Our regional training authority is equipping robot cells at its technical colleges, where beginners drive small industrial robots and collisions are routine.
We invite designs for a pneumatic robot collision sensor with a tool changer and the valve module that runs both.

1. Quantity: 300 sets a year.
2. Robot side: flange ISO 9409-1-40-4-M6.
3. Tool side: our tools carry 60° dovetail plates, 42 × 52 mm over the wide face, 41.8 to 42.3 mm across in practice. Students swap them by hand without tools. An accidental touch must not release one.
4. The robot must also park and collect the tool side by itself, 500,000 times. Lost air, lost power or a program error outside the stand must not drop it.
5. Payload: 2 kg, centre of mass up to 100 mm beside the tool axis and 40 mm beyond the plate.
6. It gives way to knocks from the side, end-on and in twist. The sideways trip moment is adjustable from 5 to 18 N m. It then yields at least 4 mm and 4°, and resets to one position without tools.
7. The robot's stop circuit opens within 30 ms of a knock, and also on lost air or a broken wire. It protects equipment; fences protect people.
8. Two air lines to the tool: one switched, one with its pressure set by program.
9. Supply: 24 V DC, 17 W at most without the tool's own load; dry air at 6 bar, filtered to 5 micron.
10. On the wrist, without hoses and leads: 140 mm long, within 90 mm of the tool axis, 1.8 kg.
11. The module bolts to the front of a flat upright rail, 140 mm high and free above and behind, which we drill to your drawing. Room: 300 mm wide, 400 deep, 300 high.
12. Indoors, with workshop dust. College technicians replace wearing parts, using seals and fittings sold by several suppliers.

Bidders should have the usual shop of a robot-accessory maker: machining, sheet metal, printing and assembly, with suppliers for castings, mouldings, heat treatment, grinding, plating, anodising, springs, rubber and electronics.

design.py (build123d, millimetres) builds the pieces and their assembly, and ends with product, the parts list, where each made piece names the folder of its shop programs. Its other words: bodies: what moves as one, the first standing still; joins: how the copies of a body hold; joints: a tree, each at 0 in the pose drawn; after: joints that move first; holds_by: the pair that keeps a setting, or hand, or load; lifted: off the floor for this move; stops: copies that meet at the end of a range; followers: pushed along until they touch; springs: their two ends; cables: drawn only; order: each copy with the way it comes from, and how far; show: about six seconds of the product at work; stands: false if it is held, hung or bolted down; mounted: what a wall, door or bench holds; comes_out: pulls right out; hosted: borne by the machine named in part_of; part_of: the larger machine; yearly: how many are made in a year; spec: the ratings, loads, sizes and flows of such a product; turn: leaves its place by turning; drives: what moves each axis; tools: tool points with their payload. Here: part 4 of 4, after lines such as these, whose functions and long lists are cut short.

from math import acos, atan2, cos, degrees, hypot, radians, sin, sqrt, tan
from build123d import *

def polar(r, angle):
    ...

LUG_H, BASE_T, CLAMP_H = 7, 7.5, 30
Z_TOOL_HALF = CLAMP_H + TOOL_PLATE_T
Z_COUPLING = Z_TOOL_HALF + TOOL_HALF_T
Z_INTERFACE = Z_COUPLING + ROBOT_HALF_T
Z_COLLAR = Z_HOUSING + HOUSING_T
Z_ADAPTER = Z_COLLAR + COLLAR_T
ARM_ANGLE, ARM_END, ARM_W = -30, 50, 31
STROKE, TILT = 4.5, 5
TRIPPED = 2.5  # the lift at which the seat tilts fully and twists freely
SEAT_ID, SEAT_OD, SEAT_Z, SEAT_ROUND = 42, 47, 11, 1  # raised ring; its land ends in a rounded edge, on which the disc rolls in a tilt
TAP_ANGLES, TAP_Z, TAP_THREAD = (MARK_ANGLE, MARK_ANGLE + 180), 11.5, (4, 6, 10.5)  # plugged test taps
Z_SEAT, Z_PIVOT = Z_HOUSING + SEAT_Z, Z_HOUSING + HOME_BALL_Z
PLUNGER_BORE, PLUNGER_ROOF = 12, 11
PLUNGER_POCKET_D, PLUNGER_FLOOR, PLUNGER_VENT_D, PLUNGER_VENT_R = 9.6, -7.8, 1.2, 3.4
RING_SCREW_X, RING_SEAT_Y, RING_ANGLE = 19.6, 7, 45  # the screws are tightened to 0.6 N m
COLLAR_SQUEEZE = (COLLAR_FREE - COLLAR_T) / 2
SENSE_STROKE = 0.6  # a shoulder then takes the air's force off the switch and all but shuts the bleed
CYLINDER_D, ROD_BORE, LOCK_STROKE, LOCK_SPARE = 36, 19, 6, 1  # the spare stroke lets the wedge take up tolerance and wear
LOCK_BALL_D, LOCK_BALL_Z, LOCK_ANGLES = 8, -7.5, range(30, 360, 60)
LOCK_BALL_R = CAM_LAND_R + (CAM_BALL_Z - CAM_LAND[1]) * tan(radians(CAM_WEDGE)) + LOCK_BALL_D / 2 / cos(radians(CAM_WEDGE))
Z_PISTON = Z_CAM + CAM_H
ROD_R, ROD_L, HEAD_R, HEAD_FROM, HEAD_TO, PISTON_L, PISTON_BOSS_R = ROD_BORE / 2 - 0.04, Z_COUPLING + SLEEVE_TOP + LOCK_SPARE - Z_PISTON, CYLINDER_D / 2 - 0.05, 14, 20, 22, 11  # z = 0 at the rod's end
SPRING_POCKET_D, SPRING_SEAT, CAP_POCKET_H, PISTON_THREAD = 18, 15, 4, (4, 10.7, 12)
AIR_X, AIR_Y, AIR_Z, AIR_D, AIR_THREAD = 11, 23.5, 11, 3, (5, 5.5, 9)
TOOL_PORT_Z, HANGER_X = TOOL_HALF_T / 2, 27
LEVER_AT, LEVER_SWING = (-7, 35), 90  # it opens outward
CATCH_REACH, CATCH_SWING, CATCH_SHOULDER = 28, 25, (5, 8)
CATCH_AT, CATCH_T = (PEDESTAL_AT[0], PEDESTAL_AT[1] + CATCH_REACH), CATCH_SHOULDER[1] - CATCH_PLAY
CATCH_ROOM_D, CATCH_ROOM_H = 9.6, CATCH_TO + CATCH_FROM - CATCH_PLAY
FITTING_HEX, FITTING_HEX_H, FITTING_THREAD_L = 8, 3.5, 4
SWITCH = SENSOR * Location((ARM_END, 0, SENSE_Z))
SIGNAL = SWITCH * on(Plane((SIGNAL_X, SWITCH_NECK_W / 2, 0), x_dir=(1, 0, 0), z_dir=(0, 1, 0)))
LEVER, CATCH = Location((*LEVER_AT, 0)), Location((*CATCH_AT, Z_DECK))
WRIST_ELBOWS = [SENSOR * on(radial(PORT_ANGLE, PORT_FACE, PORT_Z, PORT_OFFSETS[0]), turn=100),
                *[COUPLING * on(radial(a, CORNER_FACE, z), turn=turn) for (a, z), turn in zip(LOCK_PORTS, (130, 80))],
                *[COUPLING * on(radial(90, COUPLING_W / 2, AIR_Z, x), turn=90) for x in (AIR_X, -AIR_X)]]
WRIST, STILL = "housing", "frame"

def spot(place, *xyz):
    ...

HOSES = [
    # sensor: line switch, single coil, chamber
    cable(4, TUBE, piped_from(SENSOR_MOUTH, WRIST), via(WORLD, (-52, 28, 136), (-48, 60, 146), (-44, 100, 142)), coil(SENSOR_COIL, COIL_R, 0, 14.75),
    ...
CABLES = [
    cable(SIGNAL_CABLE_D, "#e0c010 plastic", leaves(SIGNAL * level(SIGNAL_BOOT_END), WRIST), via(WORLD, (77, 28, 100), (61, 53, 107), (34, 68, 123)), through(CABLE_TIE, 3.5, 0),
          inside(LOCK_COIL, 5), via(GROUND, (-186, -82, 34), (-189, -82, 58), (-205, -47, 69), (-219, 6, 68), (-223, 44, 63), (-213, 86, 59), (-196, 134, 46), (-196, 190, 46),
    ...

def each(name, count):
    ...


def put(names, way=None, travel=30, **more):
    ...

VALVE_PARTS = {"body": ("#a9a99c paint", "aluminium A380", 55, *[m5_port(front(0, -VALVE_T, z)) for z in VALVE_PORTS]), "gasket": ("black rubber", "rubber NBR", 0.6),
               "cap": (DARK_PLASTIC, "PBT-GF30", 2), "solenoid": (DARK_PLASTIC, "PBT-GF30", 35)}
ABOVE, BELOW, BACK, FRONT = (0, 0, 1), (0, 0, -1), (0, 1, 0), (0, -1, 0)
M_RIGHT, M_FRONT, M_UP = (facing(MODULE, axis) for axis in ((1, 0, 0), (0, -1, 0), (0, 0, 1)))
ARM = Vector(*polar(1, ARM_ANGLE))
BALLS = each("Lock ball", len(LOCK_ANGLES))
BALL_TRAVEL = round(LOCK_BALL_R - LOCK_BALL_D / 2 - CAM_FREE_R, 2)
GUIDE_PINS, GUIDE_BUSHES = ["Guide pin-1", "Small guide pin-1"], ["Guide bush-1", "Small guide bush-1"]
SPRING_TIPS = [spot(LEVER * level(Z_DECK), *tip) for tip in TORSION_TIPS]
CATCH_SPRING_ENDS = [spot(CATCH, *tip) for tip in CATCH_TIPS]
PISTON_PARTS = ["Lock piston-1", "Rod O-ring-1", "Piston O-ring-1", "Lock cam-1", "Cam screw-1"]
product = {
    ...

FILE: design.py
    "joints": [
        {"name": "compress", "type": "slide", "on": STILL, "moves": "plunger", "at": [0, 0, Z_SEAT], "axis": ABOVE, "range": [0, STROKE]},
        # air, with the reset spring, holds the disc on its seat and on the home balls: 930 N at 6 bar, which gives way at 21 to 25 N m of tilt or 28 of twist.
        # In a knock it rocks on the seat's edge or climbs the balls, and so lifts as it tilts or twists; once off the seat it floats in the chamber
        {"name": "seat", "type": "ball", "on": "plunger", "moves": WRIST, "at": [0, 0, Z_PIVOT], "axis": ABOVE,
         "range": {"tilt": [-TILT, TILT], "lean": [-TILT, TILT], "turn": [-180, 180]}, "after": {"compress": TRIPPED}, "holds_by": ["Home ball-1", "Disc-1"]},
        # air pushes the piston out, and the snap switch's own spring pushes it back; the switch's button rides with it
        {"name": "sense", "type": "slide", "on": WRIST, "moves": "sensing piston", "at": spot(SWITCH, 2, 0, 0), "axis": ARM, "range": [0, SENSE_STROKE], "holds_by": "load"},
        # 0 is where the wedge jams the balls under the lock ring; with no tool on, piston and balls run on by the spare stroke
        {"name": "unlock", "type": "slide", "on": WRIST, "moves": "lock piston", "at": [0, 0, Z_PISTON + HEAD_FROM], "axis": ABOVE, "range": [0, LOCK_STROKE]},
        *[{"name": f"ball {k + 1}", "type": "slide", "on": WRIST, "moves": f"ball {k + 1}", "at": [*polar(LOCK_BALL_R, a), Z_COUPLING + LOCK_BALL_Z], "axis": [*polar(1, a), 0],
           "range": [-BALL_TRAVEL, 0]} for k, a in enumerate(LOCK_ANGLES)],
        # the parted tool hangs in a stand by its hanger pins while the robot draws away
        {"name": "tool change", "type": "slide", "on": WRIST, "moves": "tool", "at": [0, 0, Z_COUPLING], "axis": BELOW, "range": [0, 20], "after": {"unlock": LOCK_STROKE},
         "comes_out": True, "lifted": True, "holds_by": [BALLS[0], "Lock ring-1"]},
        {"name": "catch", "type": "hinge", "on": "tool", "moves": "catch", "at": spot(CATCH, 0, 0, (CATCH_ROOM_H + CATCH_T) / 2), "axis": ABOVE, "range": [-CATCH_SWING, 0]},
        {"name": "clamp", "type": "hinge", "on": "tool", "moves": "lever", "at": [*LEVER_AT, LUG_H + BASE_T / 2], "axis": ABOVE, "range": [-LEVER_SWING, 0],
         "after": {"catch": -CATCH_SWING}},
    ],
    "stops": [
        {"joint": "compress", "at": 0, "between": ["Disc-1", "Housing-1"]}, {"joint": "compress", "at": STROKE, "between": ["Disc-1", "Cover-1"]},
        {"joint": "sense", "at": 0, "between": ["Sensing piston-1", "Housing-1"]}, {"joint": "sense", "at": SENSE_STROKE, "between": ["Sensing piston-1", "Switch housing-1"]},
        {"joint": "unlock", "at": 0, "between": ["Lock cam-1", BALLS[0]]}, {"joint": "unlock", "at": LOCK_STROKE, "between": ["Lock piston-1", "Interface plate-1"]},
        {"joint": "tool change", "at": 0, "between": ["Tool half-1", "Robot half-1"]},
        *[{"joint": "clamp", "at": end, "between": ["Clamp lever-1", "Stop pin-1"]} for end in (-LEVER_SWING, 0)],
        *[{"joint": "catch", "at": end, "between": ["Safety catch-1", "Clamp base-1"]} for end in (-CATCH_SWING, 0)],
    ],
    "followers": [{"joint": f"ball {k + 1}", "between": [ball, "Lock cam-1"], "toward": -1} for k, ball in enumerate(BALLS)],
    "springs": [
        {"copy": "Reset spring-1", "from": ["plunger", [0, 0, Z_PIVOT + PLUNGER_FLOOR]], "to": [STILL, [0, 0, Z_SEAT + PLUNGER_ROOF]]},
        {"copy": "Lock spring-1", "from": ["lock piston", [0, 0, Z_PISTON + SPRING_SEAT]], "to": [WRIST, [0, 0, Z_INTERFACE + CAP_POCKET_H]]},
        {"copy": "Lever spring-1", "from": ["tool", SPRING_TIPS[0]], "to": ["lever", SPRING_TIPS[1]]},
        {"copy": "Catch spring-1", "from": ["tool", CATCH_SPRING_ENDS[0]], "to": ["catch", CATCH_SPRING_ENDS[1]]},
        {"copy": "Foam collar-1", "from": [WRIST, [0, 0, Z_COLLAR - COLLAR_SQUEEZE]], "to": [STILL, [0, 0, Z_ADAPTER + COLLAR_SQUEEZE]]},
    ],
    # 6 bar on the 734 mm2 under the piston, less the spring; it locks with 640 N
    "drives": [{"joint": "unlock", "by": ["Robot half-1", "Lock piston-1"], "rated": 390, "peak": 390, "speed": 60}],
    "tools": [{"on": "Clamp base-1", "at": [0, 0, LUG_H], "payload_kg": 2}],
    "cables": HOSES + CABLES,
    "order": [
        put("Module bracket"), put("Manifold", M_FRONT), put(each("Manifold screw", 4), M_FRONT),
        put("Silencer", M_RIGHT), put("Silencer-2", M_RIGHT), put(["Supply tee base", "Supply tee", *each("Supply tee ring", 2)], M_RIGHT),
        {"group": "blanking", "steps": [put("Blanking plate"), put("Blanking O-ring", -M_FRONT)]}, put("@blanking", M_FRONT), put(each("Blanking screw", 2), M_FRONT),
        put([f"Lock valve {part}" for part in VALVE_PARTS], M_FRONT, 50), put([*[f"Twin valve {part}" for part in VALVE_PARTS], "Twin valve button"], M_FRONT, 50),
        put(each("Valve screw", 4), M_FRONT, 40),
        {"group": "pressure control", "steps": [
            put(["Proportional valve", "Proportional solenoid", "Solenoid socket", "Solenoid plug", "Solenoid plug cover", "Solenoid plug screw"]),
            put(["Large elbow base-2", "Large elbow-2", "Large elbow ring-2"], M_UP), put(["Small elbow base-4", "Small elbow-4", "Small elbow ring-4"], -M_UP),
            put(["Pilot fitting", "Pilot fitting ring"], -M_RIGHT), put("Regulator bracket", M_FRONT), put(each("Regulator bracket screw", 2), M_FRONT),
            {"group": "regulator", "steps": [
                put(["Regulator body", "Regulator knob"]), put(["Inlet fitting", "Inlet fitting ring"], M_RIGHT), put("Nipple", -M_RIGHT),
                put(["Line switch", "Line switch cap", "Line switch pointer"], -M_RIGHT), put(["Outlet fitting", "Outlet fitting ring"], -M_RIGHT)]},
            put("@regulator", -M_UP, 50), put("Panel nut", M_UP), put(["Gauge case", "Gauge dial", "Gauge pointer", "Gauge lens"], M_FRONT)]},
        put("@pressure control", M_FRONT, 80), put(each("Proportional valve screw", 2), -M_FRONT),
        *[put([f"Small elbow base-{k}", f"Small elbow-{k}", f"Small elbow ring-{k}"], M_FRONT) for k in (1, 2, 3)],
        put(["Large elbow base", "Large elbow", "Large elbow ring"], M_FRONT),
        put("Control box", M_UP, 50), put(each("Box washer", 4), M_UP, 70), put(each("Box screw", 4), M_UP, 70), put(each("Cable gland", 6), -M_RIGHT), put("Robot cable gland", -M_FRONT),
        put("Relay board", M_UP, 60), put(each("Board screw", 4), M_UP, 60), put("Box lid", M_UP), put(each("Box lid screw", 4), M_UP), put(each("Bracket screw", 4), M_FRONT),
        {"group": "wrist", "steps": [
            put("Robot half"), put("Ball sleeve", ABOVE, 45), put(GUIDE_PINS, BELOW), put(each("Port bush", 4), BELOW),
            *[put(ball, path=[[*polar(-LOCK_BALL_R, a), 0], [0, 0, -20]]) for ball, a in zip(BALLS, LOCK_ANGLES)],
            {"group": "piston", "steps": [put("Lock piston"), put("Rod O-ring", BELOW), put("Piston O-ring", ABOVE), put("Lock cam", BELOW), put("Cam screw", BELOW)]},
            put("@piston", ABOVE, 50),
            # the fittings go in while a spanner has room, before the interface plate and the bosses
            put("Brass plug", FRONT), put("Brass plug-2", FRONT),
            *[put([f"Wrist elbow base-{k + 1}", f"Wrist elbow-{k + 1}"], WRIST_ELBOWS[k]) for k in range(1, 5)],
            put("Lock spring", ABOVE), put("Cap O-ring", ABOVE), put("Interface plate", ABOVE), put(each("Interface screw", 4), ABOVE),
            put("Docking boss", BACK), put("Boss screw", BACK), put("Docking boss-2", FRONT), put("Boss screw-2", FRONT),
            {"group": "contacts", "steps": [put("Contact block"), put("Cable grommet", (1, 0, 0)), put("Contact insert", BELOW)]},
            put("@contacts", (1, 0, 0)), put(each("Block screw", 2), (1, 0, 0), 45),
            {"group": "sensor", "steps": [
                put("Housing"), put(each("Home ball", 3), BELOW),
                {"group": "disc", "steps": [put("Stem"), put(each("Disc dowel", 2), BELOW), put("Stem O-ring", BELOW), put("Disc", BELOW), put(each("Disc screw", 4), BELOW)]},
                # with the chamber upward, spring and plunger stand in the stem's bore, and the flat cover presses them home
                put("@disc", BELOW, 40), put("Reset spring", BELOW), put("Spring plunger", BELOW), put("Cover O-ring", BELOW), put("Cover", BELOW),
                put(each("Cover screw", 6), BELOW), put(each("Cover dowel", 2), BELOW),
                *[put(f"Test plug-{k + 1}", [*polar(1, a + ARM_ANGLE), 0]) for k, a in enumerate(TAP_ANGLES)],
                put("Spare port plug", WRIST_ELBOWS[0]), put(["Wrist elbow base", "Wrist elbow"], WRIST_ELBOWS[0]), put("Switch O-ring", ARM),
                {"group": "switch", "steps": [
                    put("Switch housing"), put(["Snap switch", "Snap switch button"], ABOVE), put(each("Snap switch screw", 2), ABOVE),
                    {"group": "sensing", "steps": [put("Sensing piston"), put("Setting screw", -ARM)]}, put("@sensing", -ARM)]},
                put("@switch", ARM), put(each("Switch housing screw", 2), ARM), put("Signal plug", SIGNAL), put("Switch lid", ABOVE), put("Switch lid screw", ABOVE)]},
            put("@sensor", ABOVE, 40), put(each("Mounting screw", 6), ABOVE), put(["Signal socket nut", "Signal socket boot"], SIGNAL),
            # in the cell the adapter is bolted to the robot first, with the collar rolled back over it, and the wrist is clamped to it
            {"group": "adapter", "steps": [put("Robot adapter"), put("Adapter dowel", BELOW), put(each("Flange screw", 4), BELOW)]}, put("@adapter", ABOVE),
            *[put(f"Clamp half-{k + 1}", [*polar(1, RING_ANGLE + a), 0]) for k, a in enumerate((90, 270))],
            *[put(f"Clamp screw-{k + 1}", [*polar(1, RING_ANGLE + a), 0]) for k, a in enumerate((90, 270))],
            put("Foam collar", ABOVE),
            {"group": "tool side", "steps": [
                put("Tool half"), put("Lock ring", BELOW), put(GUIDE_BUSHES, ABOVE), put(each("Hanger pin", 4)[:2], BACK), put(each("Hanger pin", 4)[2:], FRONT),
                put(each("Tool port plug", 4)[:2], BACK), put(each("Tool port plug", 4)[2:], FRONT),
                {"group": "clamp", "steps": [
                    put("Clamp base"), put(["Stop pin", *each("Clamp dowel", 2)], ABOVE), put("Clamp cam", BELOW), put("Lever shim", ABOVE), put("Lever spring", ABOVE),
                    put("Clamp lever", ABOVE), put("Lever screw", ABOVE), put("Catch spring", ABOVE), put("Safety catch", ABOVE), put("Catch screw", ABOVE),
                    put("Tool plate", ABOVE), put(each("Clamp base screw", 2), BELOW)]},
                put("@clamp", BELOW), put(each("Tool half screw", 4), ABOVE)]},
            put("@tool side", BELOW, aside={**{part: [0, 0, LOCK_STROKE] for part in PISTON_PARTS}, **{ball: [*polar(-BALL_TRAVEL, a), 0] for ball, a in zip(BALLS, LOCK_ANGLES)}})]},
        put("@wrist", ABOVE, 60),
        put(["Union tee", *each("Union tee ring", 3)], M_FRONT), put(["Robot plug", "Robot plug nut"], ABOVE), put(["Tube tie", "Cable tie"], in_place="tied"),
    ],
    "show": [
        {"move": {"sense": SENSE_STROKE}, "seconds": 0.3},  # air on
        {"move": {"compress": STROKE, "sense": 0}, "seconds": 0.4},  # a straight knock opens the seat and the switch
        {"move": {"compress": 0, "sense": SENSE_STROKE}, "seconds": 0.3},
        {"move": {"compress": TRIPPED, "seat.tilt": TILT, "sense": 0}, "seconds": 0.4},  # a knock from the side rocks it on the seat's edge
        {"move": {"seat.tilt": -TILT}, "seconds": 0.5},
        {"move": {"seat.tilt": 0, "seat.lean": TILT}, "seconds": 0.4},
        {"move": {"seat.lean": -TILT}, "seconds": 0.5},
        {"move": {"seat.lean": 0}, "seconds": 0.3},
        {"move": {"seat.turn": 40}, "seconds": 0.6},
        {"move": {"seat.turn": -25}, "seconds": 0.7},
        {"move": {"seat.turn": 0}, "seconds": 0.4},
        {"move": {"compress": 0, "sense": SENSE_STROKE}, "seconds": 0.3},  # reset
        {"move": {"unlock": LOCK_STROKE}, "seconds": 0.3},
        {"move": {"tool change": 20}, "seconds": 0.6},
        {"move": {"tool change": 0}, "seconds": 0.6},
        {"move": {"unlock": 0}, "seconds": 0.3},
        {"move": {"catch": -CATCH_SWING}, "seconds": 0.2},
        {"move": {"clamp": -LEVER_SWING}, "seconds": 0.4},
        {"move": {"clamp": 0}, "seconds": 0.3},
        {"move": {"catch": 0}, "seconds": 0.2},
    ],
    "stands": False,
    "mounted": ["Robot adapter-1", "Module bracket-1"],
    "part_of": "industrial robot",
    "spec": {
        "grams": 4500,
        "volts": 24,
        "watts": 17,
        "mates": [["Robot adapter-1", "PCD 40"]],
        "flows": [
            {"of": "air", "bar": 6, "in": spot(WRIST_ELBOWS[0], 0, 0, -FITTING_THREAD_L - 1), "out": [SEAT_ID / 2 - 1.5, 0, Z_COLLAR - 0.5], "open": {"compress": STROKE},
             "shut": {"compress": 0}, "bore": 2},
            {"of": "air", "bar": 6, "in": spot(WRIST_ELBOWS[3], 0, 0, -FITTING_THREAD_L - 1), "out": [-AIR_X, AIR_Y + 1, Z_TOOL_HALF + TOOL_PORT_Z], "bore": 2.5}],
        "loads": [{"in": "Housing-1", "bar": 6}, {"in": "Robot half-1", "bar": 6}, {"in": "Manifold-1", "bar": 6}],
    },
}
